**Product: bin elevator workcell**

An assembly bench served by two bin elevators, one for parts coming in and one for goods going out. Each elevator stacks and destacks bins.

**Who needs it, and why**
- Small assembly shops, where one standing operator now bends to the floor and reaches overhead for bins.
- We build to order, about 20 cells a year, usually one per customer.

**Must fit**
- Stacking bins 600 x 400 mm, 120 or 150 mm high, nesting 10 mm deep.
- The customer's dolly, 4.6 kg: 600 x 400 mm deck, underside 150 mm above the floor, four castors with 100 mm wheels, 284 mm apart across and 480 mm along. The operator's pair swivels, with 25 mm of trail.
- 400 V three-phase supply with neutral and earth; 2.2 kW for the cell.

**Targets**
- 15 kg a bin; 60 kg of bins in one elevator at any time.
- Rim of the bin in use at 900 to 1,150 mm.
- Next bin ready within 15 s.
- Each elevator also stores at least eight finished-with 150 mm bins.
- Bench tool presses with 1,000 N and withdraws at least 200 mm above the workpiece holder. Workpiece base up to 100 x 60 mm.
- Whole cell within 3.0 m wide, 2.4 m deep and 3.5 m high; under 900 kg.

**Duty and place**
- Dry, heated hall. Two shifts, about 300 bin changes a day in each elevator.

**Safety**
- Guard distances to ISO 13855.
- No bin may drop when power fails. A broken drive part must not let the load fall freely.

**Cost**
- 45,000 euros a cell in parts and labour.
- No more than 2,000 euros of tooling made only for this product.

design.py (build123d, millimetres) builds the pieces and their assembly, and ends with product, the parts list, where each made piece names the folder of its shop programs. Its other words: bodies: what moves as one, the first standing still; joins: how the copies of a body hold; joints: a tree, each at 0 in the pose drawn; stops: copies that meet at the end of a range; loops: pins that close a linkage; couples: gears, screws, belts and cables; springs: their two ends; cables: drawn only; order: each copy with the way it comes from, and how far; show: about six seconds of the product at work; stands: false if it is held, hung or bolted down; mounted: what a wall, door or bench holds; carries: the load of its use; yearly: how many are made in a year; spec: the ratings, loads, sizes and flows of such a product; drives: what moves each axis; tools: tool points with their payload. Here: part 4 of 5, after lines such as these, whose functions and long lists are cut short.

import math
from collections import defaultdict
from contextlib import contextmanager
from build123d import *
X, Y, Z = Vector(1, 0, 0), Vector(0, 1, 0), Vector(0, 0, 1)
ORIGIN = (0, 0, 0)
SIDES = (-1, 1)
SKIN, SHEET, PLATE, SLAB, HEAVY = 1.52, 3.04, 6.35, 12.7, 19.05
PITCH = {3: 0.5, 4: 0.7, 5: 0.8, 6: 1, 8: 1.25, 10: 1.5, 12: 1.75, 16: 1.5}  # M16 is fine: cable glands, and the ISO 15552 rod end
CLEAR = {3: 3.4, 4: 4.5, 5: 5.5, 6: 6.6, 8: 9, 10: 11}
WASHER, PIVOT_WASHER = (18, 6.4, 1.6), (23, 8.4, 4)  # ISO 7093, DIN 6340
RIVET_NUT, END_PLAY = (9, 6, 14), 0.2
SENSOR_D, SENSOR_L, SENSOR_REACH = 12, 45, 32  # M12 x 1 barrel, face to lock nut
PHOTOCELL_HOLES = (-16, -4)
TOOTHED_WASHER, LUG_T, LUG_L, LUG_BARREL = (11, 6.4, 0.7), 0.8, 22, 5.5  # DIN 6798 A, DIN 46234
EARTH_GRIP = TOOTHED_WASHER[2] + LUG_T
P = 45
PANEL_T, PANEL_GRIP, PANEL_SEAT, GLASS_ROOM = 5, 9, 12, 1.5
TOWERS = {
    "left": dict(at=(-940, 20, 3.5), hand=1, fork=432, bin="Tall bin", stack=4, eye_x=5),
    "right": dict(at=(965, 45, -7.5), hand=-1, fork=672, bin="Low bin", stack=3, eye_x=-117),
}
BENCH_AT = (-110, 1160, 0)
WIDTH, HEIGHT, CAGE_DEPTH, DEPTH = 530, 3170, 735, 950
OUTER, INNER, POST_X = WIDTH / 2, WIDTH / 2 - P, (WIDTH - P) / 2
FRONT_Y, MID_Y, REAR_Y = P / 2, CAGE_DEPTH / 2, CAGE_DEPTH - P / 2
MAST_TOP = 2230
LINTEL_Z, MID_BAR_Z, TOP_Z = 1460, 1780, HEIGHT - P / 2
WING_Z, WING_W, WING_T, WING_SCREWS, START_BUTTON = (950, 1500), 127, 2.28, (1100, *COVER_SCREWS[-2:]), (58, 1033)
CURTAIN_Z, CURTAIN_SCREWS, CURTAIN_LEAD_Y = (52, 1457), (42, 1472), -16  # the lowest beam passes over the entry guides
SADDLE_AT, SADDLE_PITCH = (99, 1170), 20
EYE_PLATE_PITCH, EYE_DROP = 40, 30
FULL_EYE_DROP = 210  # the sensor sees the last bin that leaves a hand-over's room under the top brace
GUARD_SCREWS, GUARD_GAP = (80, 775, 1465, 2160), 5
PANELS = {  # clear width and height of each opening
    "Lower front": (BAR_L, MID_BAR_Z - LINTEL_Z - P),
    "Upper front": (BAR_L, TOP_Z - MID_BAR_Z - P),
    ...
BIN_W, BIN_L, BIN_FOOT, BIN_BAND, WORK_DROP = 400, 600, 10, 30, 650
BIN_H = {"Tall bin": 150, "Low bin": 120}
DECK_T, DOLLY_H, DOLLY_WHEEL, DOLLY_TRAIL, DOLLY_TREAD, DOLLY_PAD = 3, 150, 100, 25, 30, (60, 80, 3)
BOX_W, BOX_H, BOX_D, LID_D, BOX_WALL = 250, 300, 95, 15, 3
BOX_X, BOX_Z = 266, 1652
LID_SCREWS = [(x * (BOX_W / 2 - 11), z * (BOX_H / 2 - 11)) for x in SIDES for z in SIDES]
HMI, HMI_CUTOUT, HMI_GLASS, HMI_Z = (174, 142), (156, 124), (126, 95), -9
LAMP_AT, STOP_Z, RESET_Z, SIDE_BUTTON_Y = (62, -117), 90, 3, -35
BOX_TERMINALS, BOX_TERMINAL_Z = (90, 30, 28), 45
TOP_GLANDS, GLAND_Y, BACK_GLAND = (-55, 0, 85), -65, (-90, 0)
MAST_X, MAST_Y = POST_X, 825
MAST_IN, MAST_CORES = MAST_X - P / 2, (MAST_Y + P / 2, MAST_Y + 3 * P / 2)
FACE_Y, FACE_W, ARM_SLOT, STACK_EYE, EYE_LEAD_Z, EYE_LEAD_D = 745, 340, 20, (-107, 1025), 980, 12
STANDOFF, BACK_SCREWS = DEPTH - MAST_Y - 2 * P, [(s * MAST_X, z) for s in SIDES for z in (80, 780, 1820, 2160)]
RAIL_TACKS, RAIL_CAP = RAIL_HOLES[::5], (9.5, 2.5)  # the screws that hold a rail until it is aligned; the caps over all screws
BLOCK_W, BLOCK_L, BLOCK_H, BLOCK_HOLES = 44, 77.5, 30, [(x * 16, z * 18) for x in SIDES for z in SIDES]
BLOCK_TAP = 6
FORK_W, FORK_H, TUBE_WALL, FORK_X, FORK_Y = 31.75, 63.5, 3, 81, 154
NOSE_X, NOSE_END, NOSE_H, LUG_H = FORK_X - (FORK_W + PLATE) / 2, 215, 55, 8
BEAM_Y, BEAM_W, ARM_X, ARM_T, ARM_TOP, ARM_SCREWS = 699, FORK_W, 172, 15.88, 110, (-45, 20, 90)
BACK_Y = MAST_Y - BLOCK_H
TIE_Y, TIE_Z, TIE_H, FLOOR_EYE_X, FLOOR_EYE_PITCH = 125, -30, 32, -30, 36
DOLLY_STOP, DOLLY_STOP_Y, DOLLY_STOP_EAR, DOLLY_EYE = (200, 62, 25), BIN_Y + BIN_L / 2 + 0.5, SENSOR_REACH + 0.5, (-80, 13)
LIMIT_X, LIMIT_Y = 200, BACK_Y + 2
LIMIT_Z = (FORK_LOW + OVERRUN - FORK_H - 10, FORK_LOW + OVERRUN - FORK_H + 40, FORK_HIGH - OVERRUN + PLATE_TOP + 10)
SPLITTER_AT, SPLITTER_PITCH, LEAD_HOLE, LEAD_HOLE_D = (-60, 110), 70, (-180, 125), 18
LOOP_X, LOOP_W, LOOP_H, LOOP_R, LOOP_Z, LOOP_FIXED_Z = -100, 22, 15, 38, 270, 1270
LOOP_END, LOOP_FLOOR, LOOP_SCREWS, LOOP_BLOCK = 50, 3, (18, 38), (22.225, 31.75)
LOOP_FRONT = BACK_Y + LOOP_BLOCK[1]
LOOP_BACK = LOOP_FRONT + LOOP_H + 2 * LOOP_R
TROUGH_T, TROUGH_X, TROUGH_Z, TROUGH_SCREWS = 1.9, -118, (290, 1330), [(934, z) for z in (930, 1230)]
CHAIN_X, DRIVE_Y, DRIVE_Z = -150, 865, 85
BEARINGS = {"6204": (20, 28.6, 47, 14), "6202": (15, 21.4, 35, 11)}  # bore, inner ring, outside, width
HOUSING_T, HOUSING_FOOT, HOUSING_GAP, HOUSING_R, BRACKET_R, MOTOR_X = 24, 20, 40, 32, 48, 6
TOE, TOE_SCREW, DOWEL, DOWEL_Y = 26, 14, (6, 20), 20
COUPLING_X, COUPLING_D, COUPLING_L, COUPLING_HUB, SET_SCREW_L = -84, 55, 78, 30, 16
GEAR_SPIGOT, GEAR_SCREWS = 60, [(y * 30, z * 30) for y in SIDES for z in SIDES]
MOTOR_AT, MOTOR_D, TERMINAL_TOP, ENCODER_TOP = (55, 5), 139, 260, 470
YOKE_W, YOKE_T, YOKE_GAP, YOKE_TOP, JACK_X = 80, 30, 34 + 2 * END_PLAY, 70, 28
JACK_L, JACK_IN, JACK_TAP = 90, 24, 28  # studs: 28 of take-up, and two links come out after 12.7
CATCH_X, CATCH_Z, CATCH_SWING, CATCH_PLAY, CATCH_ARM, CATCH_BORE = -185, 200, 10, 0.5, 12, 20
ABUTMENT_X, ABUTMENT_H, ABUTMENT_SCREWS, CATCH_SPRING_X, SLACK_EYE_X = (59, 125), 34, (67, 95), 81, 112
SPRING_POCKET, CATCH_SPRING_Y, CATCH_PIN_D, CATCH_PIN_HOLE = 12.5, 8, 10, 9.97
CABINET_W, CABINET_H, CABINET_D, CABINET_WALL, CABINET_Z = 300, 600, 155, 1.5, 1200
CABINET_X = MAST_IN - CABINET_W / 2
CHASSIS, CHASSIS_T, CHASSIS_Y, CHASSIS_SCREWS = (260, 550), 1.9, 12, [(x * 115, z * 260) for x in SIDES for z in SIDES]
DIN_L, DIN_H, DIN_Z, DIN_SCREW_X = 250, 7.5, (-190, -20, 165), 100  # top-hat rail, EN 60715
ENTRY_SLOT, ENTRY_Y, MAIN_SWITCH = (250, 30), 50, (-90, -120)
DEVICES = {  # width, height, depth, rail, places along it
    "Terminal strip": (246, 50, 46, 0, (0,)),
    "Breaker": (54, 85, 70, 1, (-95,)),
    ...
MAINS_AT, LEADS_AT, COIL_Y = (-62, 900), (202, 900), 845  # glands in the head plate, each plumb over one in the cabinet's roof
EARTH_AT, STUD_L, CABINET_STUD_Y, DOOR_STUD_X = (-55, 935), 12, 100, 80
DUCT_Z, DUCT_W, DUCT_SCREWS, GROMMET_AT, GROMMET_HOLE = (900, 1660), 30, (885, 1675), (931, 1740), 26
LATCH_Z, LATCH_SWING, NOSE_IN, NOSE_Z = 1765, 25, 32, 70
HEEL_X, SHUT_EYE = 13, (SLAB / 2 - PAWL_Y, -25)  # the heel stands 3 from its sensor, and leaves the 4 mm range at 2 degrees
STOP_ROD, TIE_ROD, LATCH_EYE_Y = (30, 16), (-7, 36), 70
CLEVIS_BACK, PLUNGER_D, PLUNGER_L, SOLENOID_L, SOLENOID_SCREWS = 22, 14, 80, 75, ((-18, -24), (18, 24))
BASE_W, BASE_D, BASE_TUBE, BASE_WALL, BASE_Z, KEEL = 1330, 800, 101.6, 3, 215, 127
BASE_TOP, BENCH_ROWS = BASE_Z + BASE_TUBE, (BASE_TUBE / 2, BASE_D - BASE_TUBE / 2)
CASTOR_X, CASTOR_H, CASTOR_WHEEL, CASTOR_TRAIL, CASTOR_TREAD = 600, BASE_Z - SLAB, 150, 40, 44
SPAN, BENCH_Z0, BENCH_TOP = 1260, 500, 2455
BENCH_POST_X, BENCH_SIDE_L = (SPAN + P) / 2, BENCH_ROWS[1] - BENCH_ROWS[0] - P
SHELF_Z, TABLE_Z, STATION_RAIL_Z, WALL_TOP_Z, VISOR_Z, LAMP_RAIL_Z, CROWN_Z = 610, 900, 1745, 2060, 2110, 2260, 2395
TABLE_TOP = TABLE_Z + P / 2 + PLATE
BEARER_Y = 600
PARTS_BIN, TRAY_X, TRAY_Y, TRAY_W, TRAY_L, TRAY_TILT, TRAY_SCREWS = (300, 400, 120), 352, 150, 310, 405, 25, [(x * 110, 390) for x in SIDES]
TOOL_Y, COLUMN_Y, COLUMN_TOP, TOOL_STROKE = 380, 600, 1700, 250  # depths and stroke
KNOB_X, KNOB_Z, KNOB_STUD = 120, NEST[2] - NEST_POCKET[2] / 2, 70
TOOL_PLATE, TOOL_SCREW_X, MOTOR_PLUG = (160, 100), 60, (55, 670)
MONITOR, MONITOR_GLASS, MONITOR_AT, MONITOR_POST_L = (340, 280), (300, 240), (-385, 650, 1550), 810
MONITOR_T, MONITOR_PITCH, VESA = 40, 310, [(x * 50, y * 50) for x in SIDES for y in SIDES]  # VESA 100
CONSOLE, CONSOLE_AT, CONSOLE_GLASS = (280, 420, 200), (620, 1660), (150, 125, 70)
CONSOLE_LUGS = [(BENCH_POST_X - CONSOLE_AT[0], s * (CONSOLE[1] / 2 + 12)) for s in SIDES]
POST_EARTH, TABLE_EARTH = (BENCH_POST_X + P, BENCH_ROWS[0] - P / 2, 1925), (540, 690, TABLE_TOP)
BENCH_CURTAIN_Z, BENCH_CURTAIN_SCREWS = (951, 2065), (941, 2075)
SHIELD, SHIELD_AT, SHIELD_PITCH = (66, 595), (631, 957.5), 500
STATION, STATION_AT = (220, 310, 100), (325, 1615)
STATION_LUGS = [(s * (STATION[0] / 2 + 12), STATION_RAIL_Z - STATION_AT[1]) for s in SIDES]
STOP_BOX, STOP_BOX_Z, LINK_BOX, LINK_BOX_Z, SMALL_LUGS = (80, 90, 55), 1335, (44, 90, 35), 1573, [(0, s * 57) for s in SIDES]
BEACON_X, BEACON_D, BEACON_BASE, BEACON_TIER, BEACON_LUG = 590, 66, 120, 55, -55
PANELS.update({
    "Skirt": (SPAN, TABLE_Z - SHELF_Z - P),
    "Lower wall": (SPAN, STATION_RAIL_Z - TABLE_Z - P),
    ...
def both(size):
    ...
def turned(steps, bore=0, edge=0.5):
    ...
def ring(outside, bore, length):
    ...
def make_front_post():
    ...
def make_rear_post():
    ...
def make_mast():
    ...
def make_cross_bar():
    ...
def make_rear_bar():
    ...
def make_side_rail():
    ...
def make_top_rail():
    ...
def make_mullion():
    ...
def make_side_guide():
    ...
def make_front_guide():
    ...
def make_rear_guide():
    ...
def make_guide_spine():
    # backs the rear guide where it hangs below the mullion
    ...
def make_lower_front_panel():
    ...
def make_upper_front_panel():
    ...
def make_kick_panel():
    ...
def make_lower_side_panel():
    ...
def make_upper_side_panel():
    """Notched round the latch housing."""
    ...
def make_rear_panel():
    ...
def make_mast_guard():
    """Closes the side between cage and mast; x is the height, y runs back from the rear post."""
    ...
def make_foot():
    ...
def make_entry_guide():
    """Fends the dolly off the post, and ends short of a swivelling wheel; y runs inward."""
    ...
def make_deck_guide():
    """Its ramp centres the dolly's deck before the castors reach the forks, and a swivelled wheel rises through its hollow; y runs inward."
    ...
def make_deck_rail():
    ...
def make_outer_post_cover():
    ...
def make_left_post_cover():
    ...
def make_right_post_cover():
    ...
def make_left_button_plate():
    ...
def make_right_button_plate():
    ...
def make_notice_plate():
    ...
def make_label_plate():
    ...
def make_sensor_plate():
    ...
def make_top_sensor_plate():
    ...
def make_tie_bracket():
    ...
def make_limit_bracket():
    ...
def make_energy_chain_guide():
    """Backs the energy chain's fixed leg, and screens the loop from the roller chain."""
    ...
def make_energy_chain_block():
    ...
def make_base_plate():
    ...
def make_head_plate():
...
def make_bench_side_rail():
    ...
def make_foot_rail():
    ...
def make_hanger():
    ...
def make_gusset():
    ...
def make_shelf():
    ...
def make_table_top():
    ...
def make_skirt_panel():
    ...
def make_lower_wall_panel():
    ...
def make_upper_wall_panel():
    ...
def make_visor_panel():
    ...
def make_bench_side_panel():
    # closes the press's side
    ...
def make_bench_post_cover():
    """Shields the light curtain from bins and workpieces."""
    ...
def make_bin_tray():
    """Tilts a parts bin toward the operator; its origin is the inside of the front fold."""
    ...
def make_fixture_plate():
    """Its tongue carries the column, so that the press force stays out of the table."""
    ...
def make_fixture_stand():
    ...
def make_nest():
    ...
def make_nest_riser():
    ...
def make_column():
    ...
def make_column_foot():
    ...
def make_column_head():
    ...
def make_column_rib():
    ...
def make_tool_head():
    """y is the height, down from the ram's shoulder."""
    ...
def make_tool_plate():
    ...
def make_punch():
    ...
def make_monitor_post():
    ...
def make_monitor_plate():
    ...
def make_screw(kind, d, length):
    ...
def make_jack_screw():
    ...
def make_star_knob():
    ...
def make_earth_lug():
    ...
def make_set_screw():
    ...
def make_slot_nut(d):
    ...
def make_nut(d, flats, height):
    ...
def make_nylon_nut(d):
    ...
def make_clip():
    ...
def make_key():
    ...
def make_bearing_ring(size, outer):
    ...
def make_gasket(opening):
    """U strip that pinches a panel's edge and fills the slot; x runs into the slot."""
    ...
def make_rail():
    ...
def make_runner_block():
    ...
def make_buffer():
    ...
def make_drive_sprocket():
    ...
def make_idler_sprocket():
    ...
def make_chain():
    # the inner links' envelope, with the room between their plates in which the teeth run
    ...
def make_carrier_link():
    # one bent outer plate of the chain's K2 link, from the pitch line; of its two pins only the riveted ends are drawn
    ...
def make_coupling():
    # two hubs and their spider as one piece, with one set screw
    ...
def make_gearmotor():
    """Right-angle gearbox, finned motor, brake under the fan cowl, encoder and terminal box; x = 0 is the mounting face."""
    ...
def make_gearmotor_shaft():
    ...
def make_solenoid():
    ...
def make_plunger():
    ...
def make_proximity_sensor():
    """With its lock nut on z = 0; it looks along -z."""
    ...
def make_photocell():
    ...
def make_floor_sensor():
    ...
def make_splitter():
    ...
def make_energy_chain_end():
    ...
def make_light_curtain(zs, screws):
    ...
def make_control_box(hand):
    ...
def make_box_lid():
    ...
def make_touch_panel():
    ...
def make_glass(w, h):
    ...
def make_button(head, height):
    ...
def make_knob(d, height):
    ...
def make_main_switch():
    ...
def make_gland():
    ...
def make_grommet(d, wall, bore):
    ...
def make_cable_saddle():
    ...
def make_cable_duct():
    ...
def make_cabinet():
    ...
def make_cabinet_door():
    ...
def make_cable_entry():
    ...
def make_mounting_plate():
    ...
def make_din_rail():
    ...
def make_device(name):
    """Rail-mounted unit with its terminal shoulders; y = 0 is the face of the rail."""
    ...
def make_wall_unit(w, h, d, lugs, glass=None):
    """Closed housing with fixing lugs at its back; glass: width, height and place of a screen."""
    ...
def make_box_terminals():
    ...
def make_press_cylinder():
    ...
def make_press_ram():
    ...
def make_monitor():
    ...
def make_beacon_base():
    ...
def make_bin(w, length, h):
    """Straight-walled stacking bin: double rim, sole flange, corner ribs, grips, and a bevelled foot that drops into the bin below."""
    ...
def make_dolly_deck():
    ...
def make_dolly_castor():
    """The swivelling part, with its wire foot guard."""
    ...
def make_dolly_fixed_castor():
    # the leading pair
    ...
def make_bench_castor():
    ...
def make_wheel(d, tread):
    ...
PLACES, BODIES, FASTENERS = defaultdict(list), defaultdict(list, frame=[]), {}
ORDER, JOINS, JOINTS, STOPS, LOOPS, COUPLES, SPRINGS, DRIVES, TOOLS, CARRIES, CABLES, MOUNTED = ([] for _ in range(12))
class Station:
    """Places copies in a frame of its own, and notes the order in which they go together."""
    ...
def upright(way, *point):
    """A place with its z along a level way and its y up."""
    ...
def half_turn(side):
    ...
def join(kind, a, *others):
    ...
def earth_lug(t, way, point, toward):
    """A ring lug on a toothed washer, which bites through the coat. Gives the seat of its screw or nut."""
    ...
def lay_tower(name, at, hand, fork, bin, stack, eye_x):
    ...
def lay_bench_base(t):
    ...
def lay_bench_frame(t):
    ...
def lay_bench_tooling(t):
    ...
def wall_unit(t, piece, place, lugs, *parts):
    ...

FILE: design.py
def lay_bench_controls(t):
    front, rear = (y - P / 2 for y in BENCH_ROWS)
    x, y, z = MONITOR_AT
    t.member("Monitor post", Pos(x, y, TABLE_TOP), MONITOR_POST_L, ())
    t.screws("Button", 10, 25, -Z, (x, y, TABLE_TOP - PLATE))
    t.by_way_of(Z * -100, Y * -BASE_D)
    with t.on(at=upright(-Y, x, y - P / 2, z)):
        with t.group("monitor"):
            join("glue", *t.unit(("Monitor", Pos(0, 0, SHEET)), ("Monitor glass", Pos(0, 0, SHEET + MONITOR_T - 2))))
            t.put("Monitor plate", Pos(), way=-Z)
            t.screws("Cap", 4, 12, -Z, *[(u, v, 0) for u, v in VESA])
        t.slot_screws(8, SHEET, Z, *[(0, v, 0) for v in both(MONITOR_PITCH)])
    keys = [("Console key", Pos(-100 + 48 * k, v, CONSOLE[2])) for v, count in ((-65, 5), (-125, 4)) for k in range(count)]
    wall_unit(t, "Console", upright(-Y, CONSOLE_AT[0], front, CONSOLE_AT[1]), CONSOLE_LUGS, ("Console glass", Pos(0, CONSOLE_GLASS[2], CONSOLE[2] + 2)), *keys)
    keys = [("Station key", Pos(u, v, STATION[2])) for u, v in [(u, v) for u in both(86) for v in (100, 55, 10)] + [(43, -75)]]
    wall_unit(t, "Button station", upright(-Y, STATION_AT[0], rear, STATION_AT[1]), STATION_LUGS, *keys)
    wall_unit(t, "Stop station", upright(-Y, BENCH_POST_X + P, front, STOP_BOX_Z), SMALL_LUGS, ("Stop station head", Pos(0, 0, STOP_BOX[2])))
    tiers = [(f"Beacon {colour}", Pos(0, 0, BEACON_BASE + k * BEACON_TIER)) for k, colour in enumerate(("green", "amber", "red"))]
    wall_unit(t, "Beacon base", Pos(BEACON_X, BEARER_Y, CROWN_Z + P / 2), [(BEACON_LUG, 0)], *tiers)


def lay_bench_guards(t):
    """The light curtain across the open front, its covers, and the earth points."""
    row = BENCH_ROWS[0]
    for s in SIDES:
        t.put("Bench light curtain", Pos(s * SPAN / 2, row, 0) * Rot(0, 0, -90 * s))
        t.by_way_of(X * (-15 * s), Y * -100)
        t.slot_screws(6, 2, X * -s, *[(s * SPAN / 2, row, z) for z in BENCH_CURTAIN_SCREWS])
        t.put("Bench post cover", upright(-Y, s * SHIELD_AT[0], row - P / 2, SHIELD_AT[1]) * half_turn(s), way=-Y)
        t.slot_screws(6, SHEET, -Y, *[(s * BENCH_POST_X, row - P / 2, SHIELD_AT[1] + z) for z in both(SHIELD_PITCH)])
    earth_lug(t, -Y, POST_EARTH, -Z)
    t.slot_screws(6, EARTH_GRIP, -Y, POST_EARTH)
    t.screws("Button", 6, 10, Z, earth_lug(t, Z, TABLE_EARTH, X))


def lay_bench():
    t = Station("bench", *BENCH_AT)
    lay_bench_base(t)
    lay_bench_frame(t)
    lay_bench_tooling(t)
    lay_bench_guards(t)
    lay_bench_controls(t)
    wire_bench(t)

# ================================================================ cables
GREY, BLUE, BROWN, ORANGE, EARTH = "#8b8f94 rubber", "#2a4f9c rubber", "#6b4428 rubber", "#d9701a rubber", "green rubber"
RAIL_FACE = MAST_Y + CHASSIS_Y + CHASSIS_T + DIN_H
LANES = [Vector(v) * 4.4 for v in ((1, 1, 1), (1, -1, -1), (-1, 1, -1), (-1, -1, 1), (0, 0, 0))]  # five cables side by side


def device_end(name, end, dx=0, dy=28, copy=0):
    """A terminal on the top (1) or bottom (-1) of a unit in the cabinet."""
    _, h, _, row, places = DEVICES[name]
    return Vector(CABINET_X + places[copy] + dx, RAIL_FACE + dy, CABINET_Z + DIN_Z[row] + end * h / 2)


def from_terminal(k, drop):
    """Down from terminal k through the cabinet's floor."""
    start = device_end("Terminal strip", -1, 13 * k)
    return start, Vector(start.X, start.Y, CABINET_Z - CABINET_H / 2 - drop)


def to_lug(way, point, toward):
    """The last two corners of an earth wire: into the barrel of its lug."""
    end = Vector(point) + way * (TOOTHED_WASHER[2] + (LUG_BARREL + LUG_T) / 2) + toward * LUG_L
    return end + toward * 25, end


def run(*legs):
    """Corners of a run: points, or the one coordinate that changes next."""
    corners = []
    for leg in legs:
        corners.append(Vector(*[leg.get(k, v) for k, v in zip("xyz", corners[-1])]) if isinstance(leg, dict) else Vector(leg))
    return corners


def wire_cabinet(t):
    def link(a, b, d=3, finish=BLUE):
        t.cable(d, a, a + Z * math.copysign(12, b.Z - a.Z), b - Z * math.copysign(12, b.Z - a.Z), b, finish=finish)

    def bridge(a, b, end, d=4, finish="black rubber"):
        z = end * max(end * a.Z, end * b.Z) + end * 20
        t.cable(d, a, (a.X, a.Y, z), (b.X, b.Y, z), b, finish=finish)

    row = CABINET_Z + DIN_Z[0]
    bend, lug = to_lug(-X, (MAST_IN - CABINET_WALL, MAST_Y + CABINET_STUD_Y, row), -Z)
    t.cable(3, *run(device_end("Terminal strip", 0, 110, 46), {"y": bend.Y}, {"z": bend.Z}, bend, lug), finish=EARTH)
    bend, lug = to_lug(-Y, (CABINET_X + DOOR_STUD_X, MAST_Y + CABINET_D, row), -Z)
    t.cable(3, *run(device_end("Terminal strip", 0, DOOR_STUD_X, 46), {"y": MAST_Y + 90}, {"z": CABINET_Z - 280}, {"y": lug.Y}, lug), finish=EARTH)
    bend, lug = to_lug(Z, (*EARTH_AT, SLAB), -X)
    t.cable(4, *run(*from_terminal(-3, 200), {"y": bend.Y}, {"x": bend.X}, bend, lug), finish=EARTH)
    switch = Vector(CABINET_X + MAIN_SWITCH[0], MAST_Y + CABINET_D - 30, CABINET_Z + MAIN_SWITCH[1])
    t.cable(4, *run(device_end("Terminal strip", 0, MAIN_SWITCH[0], 46), {"y": switch.Y}, switch - Z * 11))
    t.cable(4, *run(switch + Z * 11, {"z": switch.Z + 30}, {"y": RAIL_FACE + 28}, device_end("Breaker", -1, 5)))
    bridge(device_end("Breaker", 1), device_end("Contactor", 1), 1)
    bridge(device_end("Contactor", -1), device_end("Contactor", -1, -8, copy=1), -1)
    bridge(device_end("Breaker", 1, -10, 8), device_end("Power supply", 1, 0, 8), 1)
    bridge(device_end("Safety relay", -1, 0, 50), device_end("Contactor", -1, 0, 50, 1), -1, 3, BLUE)
    bridge(device_end("Safety relay", 1, 0, 55), device_end("Contactor", 1, 0, 55), 1, 3, BLUE)
    link(device_end("Contactor", 1, -10, copy=1), device_end("Inverter", -1, 20), 4, "black rubber")
    link(device_end("Safety relay", 1, -4, 70), device_end("Curtain relay", -1, 0, 70))
    link(device_end("Relay block", 1, 0, 55), device_end("Curtain relay", -1, 6, 55))
    bridge(device_end("Curtain relay", 1), device_end("Inverter", 1), 1, 3, BLUE)
    bridge(device_end("Curtain relay", 1, 0, 50), device_end("Controller", 1, -30, 50), 1, 3, BLUE)
    link(device_end("Safety relay", 1), device_end("Controller", -1, -13))
    link(device_end("Relay block", 1), device_end("Controller", -1, 11))
    link(device_end("Power supply", 1), device_end("Controller", -1, 47))
    for name in ("Safety relay", "Relay block", "Power supply"):
        link(device_end("Terminal strip", 1, DEVICES[name][4][0]), device_end(name, -1))
    for name, dx, d in (("Inverter", -60, 4), ("Curtain relay", -20, 4), ("Controller", 20, 4)):
        face = device_end(name, -1, dx - DEVICES[name][4][0], 45)
        t.cable(d, *run(device_end("Terminal strip", 0, dx, 46), {"y": RAIL_FACE + 100}, {"z": face.Z - 25}, {"y": face.Y}, face), finish=GREY)


def wire_tower(t, hand, fork, eye_x):
    wire_cabinet(t)
    behind = GROMMET_AT[0]

    def to_side(side, lane):
        """From the terminals, up the duct and out through the grommet."""
        off = LANES[lane]
        return run(*from_terminal(side * (9 - lane), 40 + 12 * lane), {"y": behind + off.Y}, {"x": side * MAST_X + off.X}, {"z": GROMMET_AT[1] + off.Z},
                   {"x": side * (OUTER + 35) + off.X})

    box_top, box_x = BOX_Z + BOX_H / 2, hand * BOX_X
    terminals = Vector(box_x, -BOX_WALL - BOX_TERMINALS[2], BOX_Z + BOX_TERMINAL_Z)
    for side in SIDES:
        coil_z = LATCH_Z + TIE_ROD[1]
        t.cable(4, *run(*to_side(side, 1), {"y": MID_Y}, {"z": coil_z - 35}))
        t.cable(4, *run(*to_side(side, 2), {"y": MID_Y + side * LATCH_EYE_Y}, {"x": side * (OUTER + 70)}, {"z": coil_z},
                        {"x": side * (OUTER + SHEET + SENSOR_L - SENSOR_REACH)}), finish=BLUE)
        t.cable(4, *run(*to_side(side, 4), {"y": MID_Y + side * SHUT_EYE[0]}, {"x": side * (OUTER + SHEET + SENSOR_L - SENSOR_REACH)}), finish=BLUE)
    t.cable(5, *run(*to_side(-hand, 0), {"y": CURTAIN_LEAD_Y}, {"x": -hand * POST_X}, {"z": CURTAIN_Z[1]}))
    t.cable(8, *run(*to_side(hand, 0), {"y": 70}, {"z": box_top + 85}, {"y": GLAND_Y}, {"x": box_x + hand * TOP_GLANDS[0]}, {"z": box_top - 20}, terminals + Z * 15), finish=GREY)
    t.cable(6, *run(*to_side(hand, 3), {"y": 90}, {"z": box_top + 62}, {"y": GLAND_Y}, {"x": box_x + hand * TOP_GLANDS[1]}, {"z": box_top - 40},
                    (box_x, -BOX_D + 15, BOX_Z + HMI_Z + HMI_CUTOUT[1] / 2)), finish=GREY)
    wing_x = hand * (OUTER + SADDLE_AT[0])
    t.cable(5, *run((hand * (OUTER + START_BUTTON[0] + 11), WING_T + 14, START_BUTTON[1]), {"x": wing_x}, {"z": box_top + 95},
                    (box_x + hand * TOP_GLANDS[2], GLAND_Y, box_top + 95), {"z": box_top - 30}, terminals + Vector(hand * 30, 0, 15)))
    t.cable(4, (hand * POST_X, CURTAIN_LEAD_Y, CURTAIN_Z[1]), (hand * POST_X, CURTAIN_LEAD_Y, terminals.Z - 15))
    t.cable(4, *run((eye_x, P + SKIN + 5, MID_BAR_Z - EYE_DROP - 22), {"z": BOX_Z + BACK_GLAND[1]}, {"y": P - 7},
                    {"x": box_x + hand * BACK_GLAND[0]}, {"y": -24}, {"z": terminals.Z}, {"x": box_x - hand * 45}))
    for pole, finish in ((-3, BLUE), (3, BROWN)):
        for z, dz, d in ((STOP_Z, 8, 4), (RESET_Z, -8, 2)):
            t.cable(d, (box_x + hand * (BOX_W / 2 - 40), SIDE_BUTTON_Y, BOX_Z + z + pole), terminals + Vector(hand * 45, 4, dz + pole), finish=finish)
        t.cable(2, *run((box_x + LAMP_AT[0] + pole, 40 - BOX_D - LID_D, BOX_Z + LAMP_AT[1]), {"y": -45}, terminals + Vector(35 + pole, 2, -15)), finish=finish)

    motor = Vector(MOTOR_X + MOTOR_AT[0], DRIVE_Y + MOTOR_AT[1], DRIVE_Z)
    lid = motor + Vector(92, 0, TERMINAL_TOP)
    t.cable(10, *from_terminal(1, 200), lid + Z * 220, lid, finish=ORANGE)
    t.cable(6, *from_terminal(0, 200), motor + Z * (ENCODER_TOP + 50), motor + Z * ENCODER_TOP, finish="#2f7d46 rubber")
    tail = LIMIT_Y + SENSOR_L
    for k, z in enumerate(LIMIT_Z[:2]):
        t.cable(4, *run(*from_terminal(4 - k, 100 + 12 * k), {"y": 915 - 12 * k}, {"x": LIMIT_X}, {"z": z}, {"y": tail}))

    def to_roof(dy):
        """From the terminals, up the cabinet's side to the gland in its roof."""
        start = device_end("Terminal strip", 1, 115 + dy)
        return run(start, start + Z * 20, (LEADS_AT[0], LEADS_AT[1] + dy, start.Z + 60))

    t.cable(4, *run(*to_roof(-2), {"z": LIMIT_Z[2]}, (LIMIT_X, tail, LIMIT_Z[2])))
    t.cable(4, *run(*to_roof(2), {"z": MAST_TOP + 70}, {"y": CAGE_DEPTH + 4}, {"x": hand * POST_X}, {"z": HEIGHT + 8}, {"y": MID_Y},
                    {"x": hand * (INNER - SKIN - 5)}, {"z": TOP_Z - FULL_EYE_DROP + 22}))
    t.cable(3, *run(*from_terminal(-2, 160), {"y": DEPTH - 6}, {"x": -32}, {"z": SLAB + 3}, {"y": FACE_Y + 5}, {"z": 200}, {"x": STACK_EYE[0]}, {"z": EYE_LEAD_Z},
                    {"y": FACE_Y - 6}, {"z": STACK_EYE[1] - 22}))

    # The mains cable stands taut between the glands of the cabinet's roof and the head plate, 100 behind the carriage plate.
    # The left tower has a spare coil; the run to the hall's supply is left off
    inlet = device_end("Terminal strip", 1, -112)
    mains = run(inlet, inlet + Z * 20, (*MAINS_AT, inlet.Z + 90), {"z": MAST_TOP + 60})
    t.cable(10, *mains, finish=GREY)
    for k in range(27 if hand > 0 else 1):
        a, grow = k * math.pi / 4, 1 - k / 220
        spot = (-55 + 170 * grow * math.cos(a), COIL_Y - 3 * k, MAST_TOP + 250 + 215 * grow * math.sin(a))
        CABLES[-1]["through"].append(["frame", t.point(spot), t.way(Vector(-170 * math.sin(a), -4, 215 * math.cos(a)).normalized())])

    # the travelling cable lies in the energy chain, whose links are drawn as one strand of their height between its two ends
    fixed, moving = Vector(LOOP_X, LOOP_BACK - LOOP_H / 2, LOOP_FIXED_Z), Vector(LOOP_X, LOOP_FRONT + LOOP_H / 2, LOOP_Z)
    t.cable(6, *run(*from_terminal(-4, 110), {"y": DEPTH - 6}, {"x": LOOP_X}, {"z": TROUGH_Z[1] + 50}, {"y": fixed.Y - 3}, {"z": fixed.Z}))
    CABLES.append({"d": LOOP_H, "finish": "black plastic", "through": [["frame", t.point(fixed), [0, 0, -1]], [t.carriage, t.point(moving + Z * fork), [0, 0, 1]]]})
    with t.on("carriage", Pos(0, 0, fork)):
        x, z = SPLITTER_AT
        t.cable(6, *run(moving + Y * 3, {"z": LOOP_Z + LOOP_END + 15}, {"y": BACK_Y + 14}, {"x": x + 20}, {"z": z + 70}, (x + 10, BACK_Y + 10, z + 43)))
        eye = Vector(CATCH_X + SLACK_EYE_X, BACK_Y + HEAVY / 2, CATCH_Z + CATCH_ARM + ABUTMENT_H + SENSOR_L - SENSOR_REACH)
        t.cable(3, *run(eye, {"z": eye.Z + 20}, {"x": x + 45}, {"z": z + 15}, {"x": x + 15}))
        to_dolly_sensor = [{"x": 20 - ARM_X}, {"z": DOLLY_EYE[1]}, {"x": DOLLY_EYE[0]}, {"y": DOLLY_STOP_Y + DOLLY_STOP_EAR + SENSOR_L - SENSOR_REACH}]
        to_floor_sensor = [{"x": 10 - ARM_X}, {"z": -FORK_H - 6}, {"y": BEAM_Y + 10}, {"x": -NOSE_X}, {"y": NOSE_END + 20}, {"z": TIE_Z}, {"x": FLOOR_EYE_X},
                           {"y": TIE_Y}]
        for dz, end in ((3, to_dolly_sensor), (-3, to_floor_sensor)):
            t.cable(3, *run((x - 15, BACK_Y + 7, z - 10 + dz), {"x": -130 + dz}, {"z": LEAD_HOLE[1] + dz}, {"x": LEAD_HOLE[0]}, {"y": BEAM_Y + BEAM_W - dz}, *end))


def wire_bench(t):
    front, rear = (y - P / 2 for y in BENCH_ROWS)
    top, side = CONSOLE_AT[1] + CONSOLE[1] / 2, SPAN / 2 - 10

    def over_visor(k, *legs, d=6, finish=GREY):
        # clear of the light curtain: over the visor, and down the post's front into the console
        t.cable(d, *run(*legs, {"z": CROWN_Z + 35 + 9 * k}, {"y": front - 20}, {"x": side + 10 + 8 * k}, {"z": top}), finish=finish)

    def along_side(k, *legs, **words):
        over_visor(k, *legs, {"x": side}, {"y": front + P + 20 + 9 * k}, **words)

    def wall_run(k):
        return {"z": 1925 + 9 * k}

    bend, lug = to_lug(-Y, POST_EARTH, -Z)
    t.cable(4, (lug.X, front - 15, top), bend + Z * 10, lug, finish=EARTH)
    t.cable(9, *run((BENCH_POST_X + P + 15, front - 60, top), {"z": top + 50}, (BENCH_POST_X + P + 15, front - 8, top + 200), {"z": BENCH_TOP + 60}), finish=GREY)
    plug = Vector(side, BENCH_ROWS[0] + 13, BENCH_CURTAIN_Z[1] - 20)
    over_visor(0, plug, {"y": front + P + 20}, d=5)
    over_visor(1, (-side, plug.Y, plug.Z), {"y": front + P + 29}, {"z": VISOR_Z}, {"x": side}, d=5)
    along_side(2, (-MOTOR_PLUG[0], TOOL_Y, COLUMN_TOP + SLAB + MOTOR_PLUG[1]), {"x": -95}, wall_run(2), {"y": rear - 6}, d=8)
    x, y, z = MONITOR_AT
    along_side(3, (x + 100, y - 45, z - MONITOR[1] / 2), {"z": z - 210}, {"y": rear - 6}, wall_run(3), finish="black rubber")
    for k, dx in ((4, -49), (5, -20)):
        along_side(k, (STATION_AT[0] + dx, rear - 20, STATION_AT[1] - STATION[1] / 2), {"z": TABLE_TOP + 9 * (k - 3)}, {"x": side - 9 * k - 15}, wall_run(k))
    along_side(6, *to_lug(Z, TABLE_EARTH, X)[::-1], wall_run(6), d=4, finish=EARTH)
    over_visor(7, (BEACON_X, BEARER_Y - BEACON_D / 2, CROWN_Z + 40), {"y": BEARER_Y - 70}, {"x": side}, {"y": front + P + 83}, d=4)
    t.cable(4, *run((BENCH_POST_X + P + STOP_BOX[0] / 2, front - 30, STOP_BOX_Z), {"x": CONSOLE_AT[0] + 132}, {"z": top - CONSOLE[1]}))


def cycle(towers):
    """Each lift takes its dolly from the floor, hands the top bin to the latches, and comes down to working height."""
    def step(seconds, lift, held, left_behind=lambda t: 0, latch=0):
        move = {}
        for t in towers:
            move |= {f"{t.name} lift": lift(t), f"{t.name} held bins": held(t), f"{t.name} top bin": left_behind(t),
                     f"{t.name} inner latch": latch, f"{t.name} outer latch": latch}
        return {"move": move, "seconds": seconds}

    def down(t):
        return DOLLY_H + 2 - TOWERS[t.name]["fork"]

    ease = 10  # lifts a rim off the pawls
    steps = [step(2.1, down, lambda t: 0),
             step(5.1, lambda t: t.meet, lambda t: 0),
             step(0.3, lambda t: t.meet + ease, lambda t: ease),
             step(0.3, lambda t: t.meet + ease, lambda t: ease, latch=LATCH_SWING),
             step(0.7, lambda t: t.meet + t.pitch + ease, lambda t: t.pitch + ease, latch=LATCH_SWING),
             step(0.3, lambda t: t.meet + t.pitch + ease, lambda t: t.pitch + ease),
             step(0.3, lambda t: t.meet + t.pitch, lambda t: t.pitch),
             step(2.6, lambda t: t.meet + t.pitch - WORK_DROP, lambda t: t.pitch, lambda t: WORK_DROP)]
    steps[0]["move"]["bench tool"], steps[1]["move"]["bench tool"] = TOOL_STROKE, 0
    return steps


lay_bench()
towers = [lay_tower(name, **sizes) for name, sizes in TOWERS.items()]


def copies(name, shape):
    return [place * shape for place in PLACES[name]]


if __name__ == "__main__":
    assembly = Compound(children=[
        *copies("Base beam", make_base_beam()),  # Base beam
        *copies("Base tie", make_base_tie()),  # Base tie
        *copies("Keel", make_keel()),  # Keel
        *copies("Keel cap", make_keel_cap()),  # Keel cap
        *copies("Beam cap", make_beam_cap()),  # Beam cap
        *copies("Castor pad", make_castor_pad()),  # Castor pad
        *copies("Leg pad", make_leg_pad()),  # Leg pad
        *copies("Bench castor", make_bench_castor()),  # Bench castor
        *copies("Bench wheel", make_wheel(CASTOR_WHEEL, CASTOR_TREAD)),  # Bench wheel
        *copies("Leg", make_leg()),  # Leg
        *copies("Leg plate", make_leg_plate()),  # Leg plate
        *copies("Leg head", make_leg_head()),  # Leg head
        *copies("Bench front post", make_bench_front_post()),  # Bench front post
        *copies("Bench rear post", make_bench_rear_post()),  # Bench rear post
        *copies("Bench rail", make_bench_rail()),  # Bench rail
        *copies("Skirt panel", make_skirt_panel()),  # Skirt panel
        *copies("Skirt gasket", make_gasket("Skirt")),  # Skirt gasket
        *copies("Lower wall panel", make_lower_wall_panel()),  # Lower wall panel
        *copies("Lower wall gasket", make_gasket("Lower wall")),  # Lower wall gasket
        *copies("Upper wall panel", make_upper_wall_panel()),  # Upper wall panel
        *copies("Upper wall gasket", make_gasket("Upper wall")),  # Upper wall gasket
        *copies("Visor mullion", make_visor_mullion()),  # Visor mullion
        *copies("Visor rail", make_visor_rail()),  # Visor rail
        *copies("Visor panel", make_visor_panel()),  # Visor panel
        *copies("Visor gasket", make_gasket("Visor")),  # Visor gasket
        *copies("Bench side rail", make_bench_side_rail()),  # Bench side rail
        *copies("Bench side panel", make_bench_side_panel()),  # Bench side panel
        *copies("Bench side gasket", make_gasket("Bench side")),  # Bench side gasket
        *copies("Gusset", make_gusset()),  # Gusset
        *copies("Hanger", make_hanger()),  # Hanger
        *copies("Foot rail", make_foot_rail()),  # Foot rail
        *copies("Shelf", make_shelf()),  # Shelf
        *copies("Table top", make_table_top()),  # Table top
        *copies("Fixture plate", make_fixture_plate()),  # Fixture plate
        *copies("Fixture stand", make_fixture_stand()),  # Fixture stand
        *copies("Nest", make_nest()),  # Nest
        *copies("Nest riser", make_nest_riser()),  # Nest riser
        *copies("Star knob", make_star_knob()),  # Star knob
        *copies("Bin tray", make_bin_tray()),  # Bin tray
        *copies("Parts bin", make_bin(*PARTS_BIN)),  # Parts bin
        *copies("Column", make_column()),  # Column
        *copies("Column head", make_column_head()),  # Column head
        *copies("Column foot", make_column_foot()),  # Column foot
        *copies("Column rib", make_column_rib()),  # Column rib
        *copies("Press cylinder", make_press_cylinder()),  # Press cylinder
        *copies("Press ram", make_press_ram()),  # Press ram
        *copies("Tool head", make_tool_head()),  # Tool head
        *copies("Tool plate", make_tool_plate()),  # Tool plate
        *copies("Punch", make_punch()),  # Punch
        *copies("Bench light curtain", make_light_curtain(BENCH_CURTAIN_Z, BENCH_CURTAIN_SCREWS)),  # Bench light curtain
        *copies("Bench post cover", make_bench_post_cover()),  # Bench post cover
        *copies("Toothed washer", ring(*TOOTHED_WASHER)),  # Toothed washer
        *copies("Earth lug", make_earth_lug()),  # Earth lug
        *copies("Monitor post", make_monitor_post()),  # Monitor post
        *copies("Monitor", make_monitor()),  # Monitor
        *copies("Monitor glass", make_glass(*MONITOR_GLASS)),  # Monitor glass
        *copies("Monitor plate", make_monitor_plate()),  # Monitor plate
        *copies("Console", make_wall_unit(*CONSOLE, CONSOLE_LUGS, CONSOLE_GLASS)),  # Console
        *copies("Console glass", make_glass(*CONSOLE_GLASS[:2])),  # Console glass
        *copies("Console key", make_knob(30, 14)),  # Console key
        *copies("Button station", make_wall_unit(*STATION, STATION_LUGS)),  # Button station
        *copies("Station key", make_knob(24, 12)),  # Station key
        *copies("Stop station", make_wall_unit(*STOP_BOX, SMALL_LUGS)),  # Stop station
        *copies("Stop station head", make_knob(44, 30)),  # Stop station head
        *copies("Beacon base", make_beacon_base()),  # Beacon base
        *copies("Beacon green", make_knob(BEACON_D, BEACON_TIER)),  # Beacon green
        *copies("Beacon amber", make_knob(BEACON_D, BEACON_TIER)),  # Beacon amber
        *copies("Beacon red", make_knob(BEACON_D, BEACON_TIER)),  # Beacon red
        *copies("Base plate", make_base_plate()),  # Base plate
        *copies("Dowel", turned([DOWEL], edge=0.6)),  # Dowel
        *copies("Buffer", make_buffer()),  # Buffer
        *copies("Washer", ring(*WASHER)),  # Washer
        *copies("Drive shaft", make_drive_shaft()),  # Drive shaft
        *copies("Key", make_key()),  # Key
        *copies("Drive sprocket", make_drive_sprocket()),  # Drive sprocket
        *copies("Drive spacer", make_drive_spacer()),  # Drive spacer
        *copies("Bearing 6204 inner", make_bearing_ring("6204", False)),  # Bearing 6204 inner
        *copies("Bearing 6204 outer", make_bearing_ring("6204", True)),  # Bearing 6204 outer
        *copies("Bearing housing", make_bearing_housing()),  # Bearing housing
        *copies("Coupling", make_coupling()),  # Coupling
        *copies("Set screw", make_set_screw()),  # Set screw
        *copies("Gearmotor", make_gearmotor()),  # Gearmotor
        *copies("Gearmotor shaft", make_gearmotor_shaft()),  # Gearmotor shaft
        *copies("Motor bracket", make_motor_bracket()),  # Motor bracket
        *copies("Mast", make_mast()),  # Mast
        *copies("Nut bar", make_nut_bar()),  # Nut bar
        *copies("Rail", make_rail()),  # Rail
        *copies("Rail cap", turned([RAIL_CAP], edge=0.2)),  # Rail cap
        *copies("Rack packing", make_rack_packing()),  # Rack packing
        *copies("Catch rack", make_catch_rack()),  # Catch rack
        *copies("Chain guide", make_chain_guide()),  # Chain guide
        *copies("Rear post", make_rear_post()),  # Rear post
        *copies("Limit bracket", make_limit_bracket()),  # Limit bracket
        *copies("Proximity sensor", make_proximity_sensor()),  # Proximity sensor
        *copies("Cover stiffener", make_cover_stiffener()),  # Cover stiffener
        *copies("Carriage plate", make_carriage_plate()),  # Carriage plate
        *copies("Runner block", make_runner_block()),  # Runner block
        *copies("Fork beam", make_fork_beam()),  # Fork beam
        *copies("Fork", make_fork()),  # Fork
        *copies("Fork arm", make_fork_arm()),  # Fork arm
        *copies("Fork tie", make_fork_tie()),  # Fork tie
        *copies("Fork cap", make_fork_cap()),  # Fork cap
        *copies("Fork nose", make_fork_nose()),  # Fork nose
        *copies("Floor sensor", make_floor_sensor()),  # Floor sensor
        *copies("Rivet nut", ring(*RIVET_NUT)),  # Rivet nut
        *copies("Dolly stop", make_dolly_stop()),  # Dolly stop
        *copies("Splitter", make_splitter()),  # Splitter
        *copies("Catch pin", turned([(CATCH_PIN_D, 24)], edge=1)),  # Catch pin
        *copies("Catch lever", make_catch_lever()),  # Catch lever
        *copies("Chain carrier", make_chain_carrier()),  # Chain carrier
        *copies("Carrier link", make_carrier_link()),  # Carrier link
        *copies("Catch pivot", make_catch_pivot()),  # Catch pivot
        *copies("Pivot washer", ring(*PIVOT_WASHER)),  # Pivot washer
        *copies("Catch abutment", make_catch_abutment()),  # Catch abutment
        *copies("Catch spring", make_catch_spring()),  # Catch spring
        *copies("Energy chain block", make_energy_chain_block()),  # Energy chain block
        *copies("Energy chain end", make_energy_chain_end()),  # Energy chain end
        *copies("Energy chain guide", make_energy_chain_guide()),  # Energy chain guide
        *copies("Gland", make_gland()),  # Gland
        *copies("Gland nut", make_nut(16, 22, 5)),  # Gland nut
        *copies("Plate grommet", make_grommet(LEAD_HOLE_D, SLAB, 12)),  # Plate grommet
        *copies("Lift cover", make_lift_cover()),  # Lift cover
        *copies("Photocell", make_photocell()),  # Photocell
        *copies("Cover grommet", make_grommet(EYE_LEAD_D, SKIN, 8)),  # Cover grommet
        *copies("Head plate", make_head_plate()),  # Head plate
        *copies("Jack screw", make_jack_screw()),  # Jack screw
        *copies("Lock nut", make_nut(10, 16, 8.4)),  # Lock nut
        *copies("Tensioner yoke", make_tensioner_yoke()),  # Tensioner yoke
        *copies("Idler sprocket", make_idler_sprocket()),  # Idler sprocket
        *copies("Idler spacer", make_idler_spacer()),  # Idler spacer
        *copies("Bearing 6202 inner", make_bearing_ring("6202", False)),  # Bearing 6202 inner
        *copies("Bearing 6202 outer", make_bearing_ring("6202", True)),  # Bearing 6202 outer
        *copies("Idler axle", make_idler_axle()),  # Idler axle
        *copies("Clip", make_clip()),  # Clip
        *copies("Tie bracket", make_tie_bracket()),  # Tie bracket
        *copies("Slot guard", make_slot_guard()),  # Slot guard
        *copies("Chain", make_chain()),  # Chain
        *copies("Front post", make_front_post()),  # Front post
        *copies("Foot", make_foot()),  # Foot
        *copies("Side rail", make_side_rail()),  # Side rail
        *copies("Kick panel", make_kick_panel()),  # Kick panel
        *copies("Kick gasket", make_gasket("Kick")),  # Kick gasket
        *copies("Lower side panel", make_lower_side_panel()),  # Lower side panel
        *copies("Lower side gasket", make_gasket("Lower side")),  # Lower side gasket
        *copies("Upper side panel", make_upper_side_panel()),  # Upper side panel
        *copies("Upper side gasket", make_gasket("Upper side")),  # Upper side gasket
        *copies("Entry guide", make_entry_guide()),  # Entry guide
        *copies("Deck guide", make_deck_guide()),  # Deck guide
        *copies("Deck rail", make_deck_rail()),  # Deck rail
        *copies("Side guide", make_side_guide()),  # Side guide
        *copies("Cross bar", make_cross_bar()),  # Cross bar
        *copies("Lower front panel", make_lower_front_panel()),  # Lower front panel
        *copies("Lower front gasket", make_gasket("Lower front")),  # Lower front gasket
        *copies("Upper front panel", make_upper_front_panel()),  # Upper front panel
        *copies("Upper front gasket", make_gasket("Upper front")),  # Upper front gasket
        *copies("Notice plate", make_notice_plate()),  # Notice plate
        *copies("Front guide", make_front_guide()),  # Front guide
        *copies("Sensor plate", make_sensor_plate()),  # Sensor plate
        *copies("Top sensor plate", make_top_sensor_plate()),  # Top sensor plate
        *copies("Mullion", make_mullion()),  # Mullion
        *copies("Rear bar", make_rear_bar()),  # Rear bar
        *copies("Rear panel", make_rear_panel()),  # Rear panel
        *copies("Rear gasket", make_gasket("Rear")),  # Rear gasket
        *copies("Rear guide", make_rear_guide()),  # Rear guide
        *copies("Guide spine", make_guide_spine()),  # Guide spine
        *copies("Top rail", make_top_rail()),  # Top rail
        *copies("Cabinet", make_cabinet()),  # Cabinet
        *copies("Cable entry", make_cable_entry()),  # Cable entry
        *copies("Mounting plate", make_mounting_plate()),  # Mounting plate
        *copies("DIN rail", make_din_rail()),  # DIN rail
        *copies("Terminal strip", make_device("Terminal strip")),  # Terminal strip
        *copies("Breaker", make_device("Breaker")),  # Breaker
        *copies("Contactor", make_device("Contactor")),  # Contactor
        *copies("Safety relay", make_device("Safety relay")),  # Safety relay
        *copies("Curtain relay", make_device("Curtain relay")),  # Curtain relay
        *copies("Relay block", make_device("Relay block")),  # Relay block
        *copies("Power supply", make_device("Power supply")),  # Power supply
        *copies("Inverter", make_device("Inverter")),  # Inverter
        *copies("Controller", make_device("Controller")),  # Controller
        *copies("Cabinet door", make_cabinet_door()),  # Cabinet door
        *copies("Main switch", make_main_switch()),  # Main switch
        *copies("Button nut", make_nut(22, 27, 6)),  # Button nut
        *copies("Cable duct", make_cable_duct()),  # Cable duct
        *copies("Standoff", ring(16, CLEAR[6], STANDOFF)),  # Standoff
        *copies("Rear cover", make_rear_cover()),  # Rear cover
        *copies("Mast guard", make_mast_guard()),  # Mast guard
        *copies("Guard spacer", ring(16, CLEAR[6], GUARD_GAP)),  # Guard spacer
        *copies("Grommet", make_grommet(GROMMET_HOLE, PANEL_T, 22)),  # Grommet
        *copies("Light curtain", make_light_curtain(CURTAIN_Z, CURTAIN_SCREWS)),  # Light curtain
        *copies("Outer post cover", make_outer_post_cover()),  # Outer post cover
        *copies("Left post cover", make_left_post_cover()),  # Left post cover
        *copies("Left button plate", make_left_button_plate()),  # Left button plate
        *copies("Start button", make_button(40, 10)),  # Start button
        *copies("Cable saddle", make_cable_saddle()),  # Cable saddle
        *copies("Left control box", make_control_box(1)),  # Left control box
        *copies("Box terminals", make_box_terminals()),  # Box terminals
        *copies("Stop button", make_button(42, 44)),  # Stop button
        *copies("Reset button", make_button(28, 30)),  # Reset button
        *copies("Box lid", make_box_lid()),  # Box lid
        *copies("Label plate", make_label_plate()),  # Label plate
        *copies("Touch panel", make_touch_panel()),  # Touch panel
        *copies("Touch glass", make_glass(*HMI_GLASS)),  # Touch glass
        *copies("Lamp button", make_button(24, 14)),  # Lamp button
        *copies("Tall bin", make_bin(BIN_W, BIN_L, BIN_H["Tall bin"])),  # Tall bin
        *copies("Latch housing", make_latch_housing()),  # Latch housing
        *copies("Solenoid", make_solenoid()),  # Solenoid
        *copies("Plunger", make_plunger()),  # Plunger
        *copies("Latch pin", make_latch_pin()),  # Latch pin
        *copies("Latch spring", make_latch_spring()),  # Latch spring
        *copies("Clevis", make_clevis()),  # Clevis
        *copies("Tie rod", make_tie_rod()),  # Tie rod
        *copies("Pawl", make_pawl()),  # Pawl
        *copies("Pawl bush", make_pawl_bush()),  # Pawl bush
        *copies("Latch ledge", make_latch_ledge()),  # Latch ledge
        *copies("Dolly deck", make_dolly_deck()),  # Dolly deck
        *copies("Dolly castor", make_dolly_castor()),  # Dolly castor
        *copies("Dolly fixed castor", make_dolly_fixed_castor()),  # Dolly fixed castor
        *copies("Dolly wheel", make_wheel(DOLLY_WHEEL, DOLLY_TREAD)),  # Dolly wheel
        *copies("Right post cover", make_right_post_cover()),  # Right post cover
        *copies("Right button plate", make_right_button_plate()),  # Right button plate
        *copies("Right control box", make_control_box(-1)),  # Right control box
        *copies("Link box", make_wall_unit(*LINK_BOX, SMALL_LUGS)),  # Link box
        *copies("Low bin", make_bin(BIN_W, BIN_L, BIN_H["Low bin"])),  # Low bin
        *copies("Button screw M4x10", make_screw("Button", 4, 10)),  # Button screw M4x10
        *copies("Button screw M5x12", make_screw("Button", 5, 12)),  # Button screw M5x12
        *copies("Button screw M6x10", make_screw("Button", 6, 10)),  # Button screw M6x10

        *copies("Button screw M6x12", make_screw("Button", 6, 12)),  # Button screw M6x12
        *copies("Button screw M6x16", make_screw("Button", 6, 16)),  # Button screw M6x16
        *copies("Button screw M6x20", make_screw("Button", 6, 20)),  # Button screw M6x20
        *copies("Button screw M6x25", make_screw("Button", 6, 25)),  # Button screw M6x25
        *copies("Button screw M6x40", make_screw("Button", 6, 40)),  # Button screw M6x40
        *copies("Button screw M8x10", make_screw("Button", 8, 10)),  # Button screw M8x10
        *copies("Button screw M8x12", make_screw("Button", 8, 12)),  # Button screw M8x12
        *copies("Button screw M8x16", make_screw("Button", 8, 16)),  # Button screw M8x16
        *copies("Button screw M10x25", make_screw("Button", 10, 25)),  # Button screw M10x25
        *copies("Cap screw M3x8", make_screw("Cap", 3, 8)),  # Cap screw M3x8
        *copies("Cap screw M4x10", make_screw("Cap", 4, 10)),  # Cap screw M4x10
        *copies("Cap screw M4x12", make_screw("Cap", 4, 12)),  # Cap screw M4x12
        *copies("Cap screw M4x20", make_screw("Cap", 4, 20)),  # Cap screw M4x20
        *copies("Cap screw M4x45", make_screw("Cap", 4, 45)),  # Cap screw M4x45
        *copies("Cap screw M5x18", make_screw("Cap", 5, 18)),  # Cap screw M5x18
        *copies("Cap screw M5x20", make_screw("Cap", 5, 20)),  # Cap screw M5x20
        *copies("Cap screw M6x30", make_screw("Cap", 6, 30)),  # Cap screw M6x30
        *copies("Cap screw M6x45", make_screw("Cap", 6, 45)),  # Cap screw M6x45
        *copies("Cap screw M6x100", make_screw("Cap", 6, 100)),  # Cap screw M6x100
        *copies("Cap screw M8x20", make_screw("Cap", 8, 20)),  # Cap screw M8x20
        *copies("Cap screw M8x25", make_screw("Cap", 8, 25)),  # Cap screw M8x25
        *copies("Cap screw M8x30", make_screw("Cap", 8, 30)),  # Cap screw M8x30
        *copies("Cap screw M8x35", make_screw("Cap", 8, 35)),  # Cap screw M8x35
        *copies("Cap screw M8x40", make_screw("Cap", 8, 40)),  # Cap screw M8x40
        *copies("Cap screw M10x35", make_screw("Cap", 10, 35)),  # Cap screw M10x35
        *copies("Sunk screw M6x16", make_screw("Sunk", 6, 16)),  # Sunk screw M6x16
        *copies("Sunk screw M6x20", make_screw("Sunk", 6, 20)),  # Sunk screw M6x20
        *copies("Sunk screw M6x25", make_screw("Sunk", 6, 25)),  # Sunk screw M6x25
        *copies("Sunk screw M6x30", make_screw("Sunk", 6, 30)),  # Sunk screw M6x30
        *copies("Sunk screw M6x35", make_screw("Sunk", 6, 35)),  # Sunk screw M6x35
        *copies("Sunk screw M8x25", make_screw("Sunk", 8, 25)),  # Sunk screw M8x25
        *copies("Sunk screw M8x30", make_screw("Sunk", 8, 30)),  # Sunk screw M8x30
        *copies("Sunk screw M10x35", make_screw("Sunk", 10, 35)),  # Sunk screw M10x35
        *copies("Nylon nut M4", make_nylon_nut(4)),  # Nylon nut M4
        *copies("Nylon nut M6", make_nylon_nut(6)),  # Nylon nut M6
        *copies("Nylon nut M8", make_nylon_nut(8)),  # Nylon nut M8
        *copies("Slot nut M6", make_slot_nut(6)),  # Slot nut M6
        *copies("Slot nut M8", make_slot_nut(8)),  # Slot nut M8
    ])


def made(material, finish, *names, **words):
    return {name: {"folder": name.lower().replace(" ", "_"), "material": material, "finish": finish, **words} for name in names}


def bought(sold_as, finish, material, grams, *threads, **words):
    return {"bought": sold_as, "finish": finish, "material": material, "grams": grams, **({"threads": list(threads)} if threads else {}), **words}


def thread(d, way, length, start=ORIGIN, male=False, pitch=None):
    return {"male": male, "d": d, "pitch": pitch or PITCH[d], "from": list(start), "to": list(Vector(start) + way * length)}


def control_box(hand):
    return bought(ENCLOSURE, PALE_GREY, "aluminium", 1500, *[thread(4, Y, 14, (x, -BOX_D, z)) for x, z in LID_SCREWS],
                  *[thread(16, -Z, BOX_WALL, (hand * x, GLAND_Y, BOX_H / 2), pitch=1.5) for x in TOP_GLANDS],
                  thread(16, Z, BOX_WALL, (hand * (POST_X - BOX_X), CURTAIN_LEAD_Y, -BOX_H / 2), pitch=1.5),
                  thread(16, -Y, BOX_WALL, (hand * BACK_GLAND[0], 0, BACK_GLAND[1]), pitch=1.5))


def operator(sold_as, finish):
    return bought(sold_as, finish, "PA6", 60, thread(22, -Z, 40, male=True, pitch=1))


PALE_GREY, IVORY, WHITE, BLACK, BIN_GREY = "#c4c5c2 paint", "#cfcdc2 paint", "#e4e4e6 paint", "#222325 paint", "#55585a plastic"
GEARMOTOR = "gear motor 400 V 550 W, right-angle, 22:1, with 5 N m spring brake and 1024-pulse encoder"
SOLENOID, CHAIN = "pull solenoid 24 V 30 W, 30 N over 16 mm", "roller chain 08B-1, 340 links, one of them a K2 attachment link"
ENCLOSURE, CABINET = "die-cast enclosure 250 x 300 x 110 with terminals", "steel cabinet 300 x 600 x 155"
TOUCH_PANEL, DOLLY, CASTOR = "touch panel 6.5 inch 24 V 8 W with clips", "bin dolly 600 x 400, two fixed and two swivel castors", "braked swivel castor 150, M12 stem"
PRESS, SCREEN = "electric cylinder size 50, 250 stroke, servo motor 230 V 400 W with brake, guided rod", "panel monitor 15 inch 24 V 20 W"
DESK = "operator console 230 V with 6 A breaker, servo drive with safe torque off, two safety relays and 24 V supply"
KEYS, MUSHROOM, BEACON = "push-button station 24 V", "emergency stop station, 2 NC", "stack light 24 V 3 W"

product = {
    "name": "Bin elevator workcell",
    "yearly": 20,
    "pieces": {
        **made("aluminium 6063-T6", "aluminium", "Front post", "Rear post", "Mast", "Cross bar", "Rear bar", "Side rail", "Top rail", "Mullion", "Side guide",
               "Front guide", "Bench front post", "Bench rear post", "Bench rail", "Visor rail", "Visor mullion", "Bench side rail", "Foot rail", "Monitor post",
               "Fixture stand"),
        **made("aluminium 6061-T6", "aluminium", "Base plate", "Carriage plate", "Bearing housing", "Motor bracket", "Catch abutment", "Table top",
               "Fixture plate", "Nest", "Nest riser", "Tool plate", "Cover stiffener", "Guide spine", "Energy chain block"),
        **made("aluminium 6061-T6", "aluminium", "Head plate", threads=[thread(16, Z, SLAB, (*at, 0)) for at in (MAINS_AT, LEADS_AT)]),
        **made("aluminium 6061-T6", "aluminium", "Tensioner yoke", threads=[thread(10, -Y, JACK_TAP, (s * JACK_X, YOKE_TOP, 0)) for s in SIDES]),
        **made("aluminium 6061-T6", BLACK, "Tool head"),
        **made("aluminium 5052-H32", WHITE, "Lift cover", "Rear cover"),
        **made("aluminium 5052-H32", "aluminium", "Slot guard", "Monitor plate", "Rack packing", "Energy chain guide"),
        **made("aluminium 5052-H32", IVORY, "Bench post cover"),
        **made("aluminium 5052-H32", "#5c5e63 paint", "Shelf"),
        **made("PC", "clear", "Lower front panel", "Upper front panel", "Lower side panel", "Upper side panel", "Rear panel", "Mast guard", "Visor panel",
               "Kick panel", "Bench side panel"),
        **made("PC", "#dcdad2 plastic", "Lower wall panel", "Upper wall panel"),
        **made("PC", "#26272a plastic", "Skirt panel"),
        **made("ABS", "white plastic", "Notice plate", "Label plate"),
        **made("HDPE", "#23805c plastic", "Rear guide", "Chain guide", "Dolly stop"),
        **made("HDPE", "white plastic", "Entry guide", "Deck guide", "Deck rail"),
        **made("acetal (POM)", "white plastic", "Pawl bush"),
        **made("stainless steel 304", "stainless steel", "Outer post cover", "Left post cover", "Right post cover", "Left button plate", "Right button plate",
               "Sensor plate", "Top sensor plate", "Bin tray"),
        **made("mild steel S235", "zinc steel", "Foot", "Tie bracket", "Hanger", "Limit bracket", "Latch housing", "Latch ledge", "Clevis"),
        **made("mild steel S235", WHITE, "Fork", "Fork beam", "Fork arm", "Fork tie", "Fork nose", "Fork cap"),
        **made("mild steel S235", IVORY, "Base beam", "Base tie", "Keel", "Keel cap", "Beam cap", "Castor pad", "Leg pad", "Column", "Column foot", "Column head", "Column rib"),
        **made("mild steel S235", BLACK, "Leg", "Leg plate", "Leg head", "Gusset", "Nut bar"),
        **made("wear steel 450 HB", "blackened steel", "Pawl", "Catch lever"),
        **made("wear steel 450 HB", BLACK, "Catch rack"),
        **made("steel C45", "blackened steel", "Drive shaft", "Drive spacer", "Idler axle", "Idler spacer", "Catch pivot", "Chain carrier", "Latch pin", "Tie rod",
               "Punch"),
        **made("spring steel", "blackened steel", "Catch spring", "Latch spring"),
        **FASTENERS,
        **{f"Slot nut M{d}": bought(f"slot nut 10, M{d}, with spring ball", "zinc steel", "steel", 18, thread(d, -Z, 8, (0, 0, -1))) for d in (6, 8)},
        **{f"{name} gasket": bought("panel gasket for slot 10", "#b9bbbd rubber", "TPE", round(0.05 * h)) for name, (_, h) in PANELS.items()},
        **{f"Bearing {size} {part}": {"bought": f"BEARING {size}"} for size in BEARINGS for part in ("inner", "outer")},
        "Jack screw": {"bought": f"ROD M10x{JACK_L}"},
        "Dowel": {"bought": "ISO2338 6x20"},
        "Toothed washer": bought("toothed lock washer DIN 6798 A 6.4", "zinc steel", "steel", 0.4),
        "Earth lug": bought("earth ring lug DIN 46234, M6", "zinc steel", "copper", 2),
        "Star knob": bought("star knob 50 with stud M8 x 70", "black plastic", "PA6", 55, thread(8, -Z, KNOB_STUD, male=True)),
        "Set screw": {"bought": "ISO4026 M6x16"},
        "Washer": bought("large washer ISO 7093, 6.4 x 18", "zinc steel", "steel", 2.8),
        "Pivot washer": bought("hardened washer DIN 6340, 8.4 x 23 x 4", "blackened steel", "steel", 11),
        "Rivet nut": bought("blind rivet nut M6, knurled, flush head", "zinc steel", "steel", 4, thread(6, Z, 8, (0, 0, 6))),
        "Lock nut": {"bought": "ISO4032 M10"},
        "Clip": {"bought": "DIN6799 12"},
        "Catch pin": {"bought": "ISO2338 10x24"},
        "Gland": {"bought": "GLAND M16", "finish": "#c4c5c2 plastic"},
        "Gland nut": bought("lock nut M16 x 1.5", "#c4c5c2 plastic", "PA6", 2, thread(16, Z, 5)),
        "Key": bought("parallel key DIN 6885 A 6 x 6 x 25", "steel", "steel", 7),
        "Rail": bought("profile rail size 20, 2140 long", "steel", "steel", 4700),
        "Rail cap": bought("closing cap for size 20 rail", "black plastic", "acetal (POM)", 0.2),
        "Runner block": bought("runner block size 20 with wipers", "steel", "steel", 300, *[thread(5, Y, BLOCK_TAP, (x, -BLOCK_H, z)) for x, z in BLOCK_HOLES]),
        "Buffer": bought("polyurethane buffer 30 x 35, M8 stud", "#c9a23a rubber", "rubber", 45, thread(8, -Z, 10, male=True)),
        "Drive sprocket": bought("sprocket 08B-1, 19 hardened teeth, bore 20 with keyway", "blackened steel", "steel", 520),
        "Idler sprocket": bought("idler sprocket 08B-1, 19 hardened teeth, bore 35 N7", "blackened steel", "steel", 330),
        "Chain": bought(CHAIN, "blackened steel", "steel", 3000),
        "Carrier link": bought(CHAIN, "blackened steel", "steel", 7),
        "Coupling": bought("jaw coupling size 24, 60 N m rated and 120 N m peak, with keyed steel hubs", "steel", "steel", 1000, thread(6, -Y, 18, (0, COUPLING_D / 2, COUPLING_HUB / 2))),
        "Gearmotor": bought(GEARMOTOR, "#5d6b78 paint", "aluminium", 16200, *[thread(8, X, 16, (0, y, z)) for y, z in GEAR_SCREWS]),
        "Gearmotor shaft": bought(GEARMOTOR, "steel", "steel", 800),
        "Solenoid": bought(SOLENOID, BLACK, "steel", 1100, *[thread(5, Z, 12, (y, z, 0)) for y, z in SOLENOID_SCREWS]),
        "Plunger": bought(SOLENOID, "steel", "steel", 105, thread(6, -Z, 12, male=True)),
        "Proximity sensor": bought("inductive sensor M12 x 1, flush, 24 V, 4 mm on all metals", "chrome", "brass", 30, thread(SENSOR_D, -Z, SENSOR_REACH, male=True, pitch=1)),
        "Photocell": bought("diffuse photocell 24 V", "black plastic", "ABS", 15, *[thread(3, Z, 8, (0, y, 0)) for y in PHOTOCELL_HOLES]),
        "Floor sensor": bought("laser distance sensor 24 V", "#1f6b4a plastic", "ABS", 90, *[thread(4, Z, 8, (x, 0, 0)) for x in both(FLOOR_EYE_PITCH)]),
        "Splitter": bought("sensor splitter box, 4 x M8 sockets", "black plastic", "PA6", 60),
        "Energy chain end": bought("end bracket of the energy chain 22 x 15, R38, 1060 long", "black plastic", "PA6", 8),
        "Light curtain": bought("safety light curtain 1400, 14 mm resolution, 24 V 5 W", "#d9b310 paint", "aluminium", 1100),
        "Bench light curtain": bought("safety light curtain 1100, 14 mm resolution, 24 V 5 W", "aluminium", "aluminium", 900),
        "Left control box": control_box(1),
        "Right control box": control_box(-1),
        "Box terminals": bought(ENCLOSURE, "grey plastic", "PA6", 120),
        "Box lid": bought("enclosure lid 250 x 300", PALE_GREY, "aluminium", 550),
        "Touch panel": bought(TOUCH_PANEL, "#9a9c9c plastic", "PC-ABS", 600),
        "Touch glass": bought(TOUCH_PANEL, "#f2f6ff paint", "glass", 45),
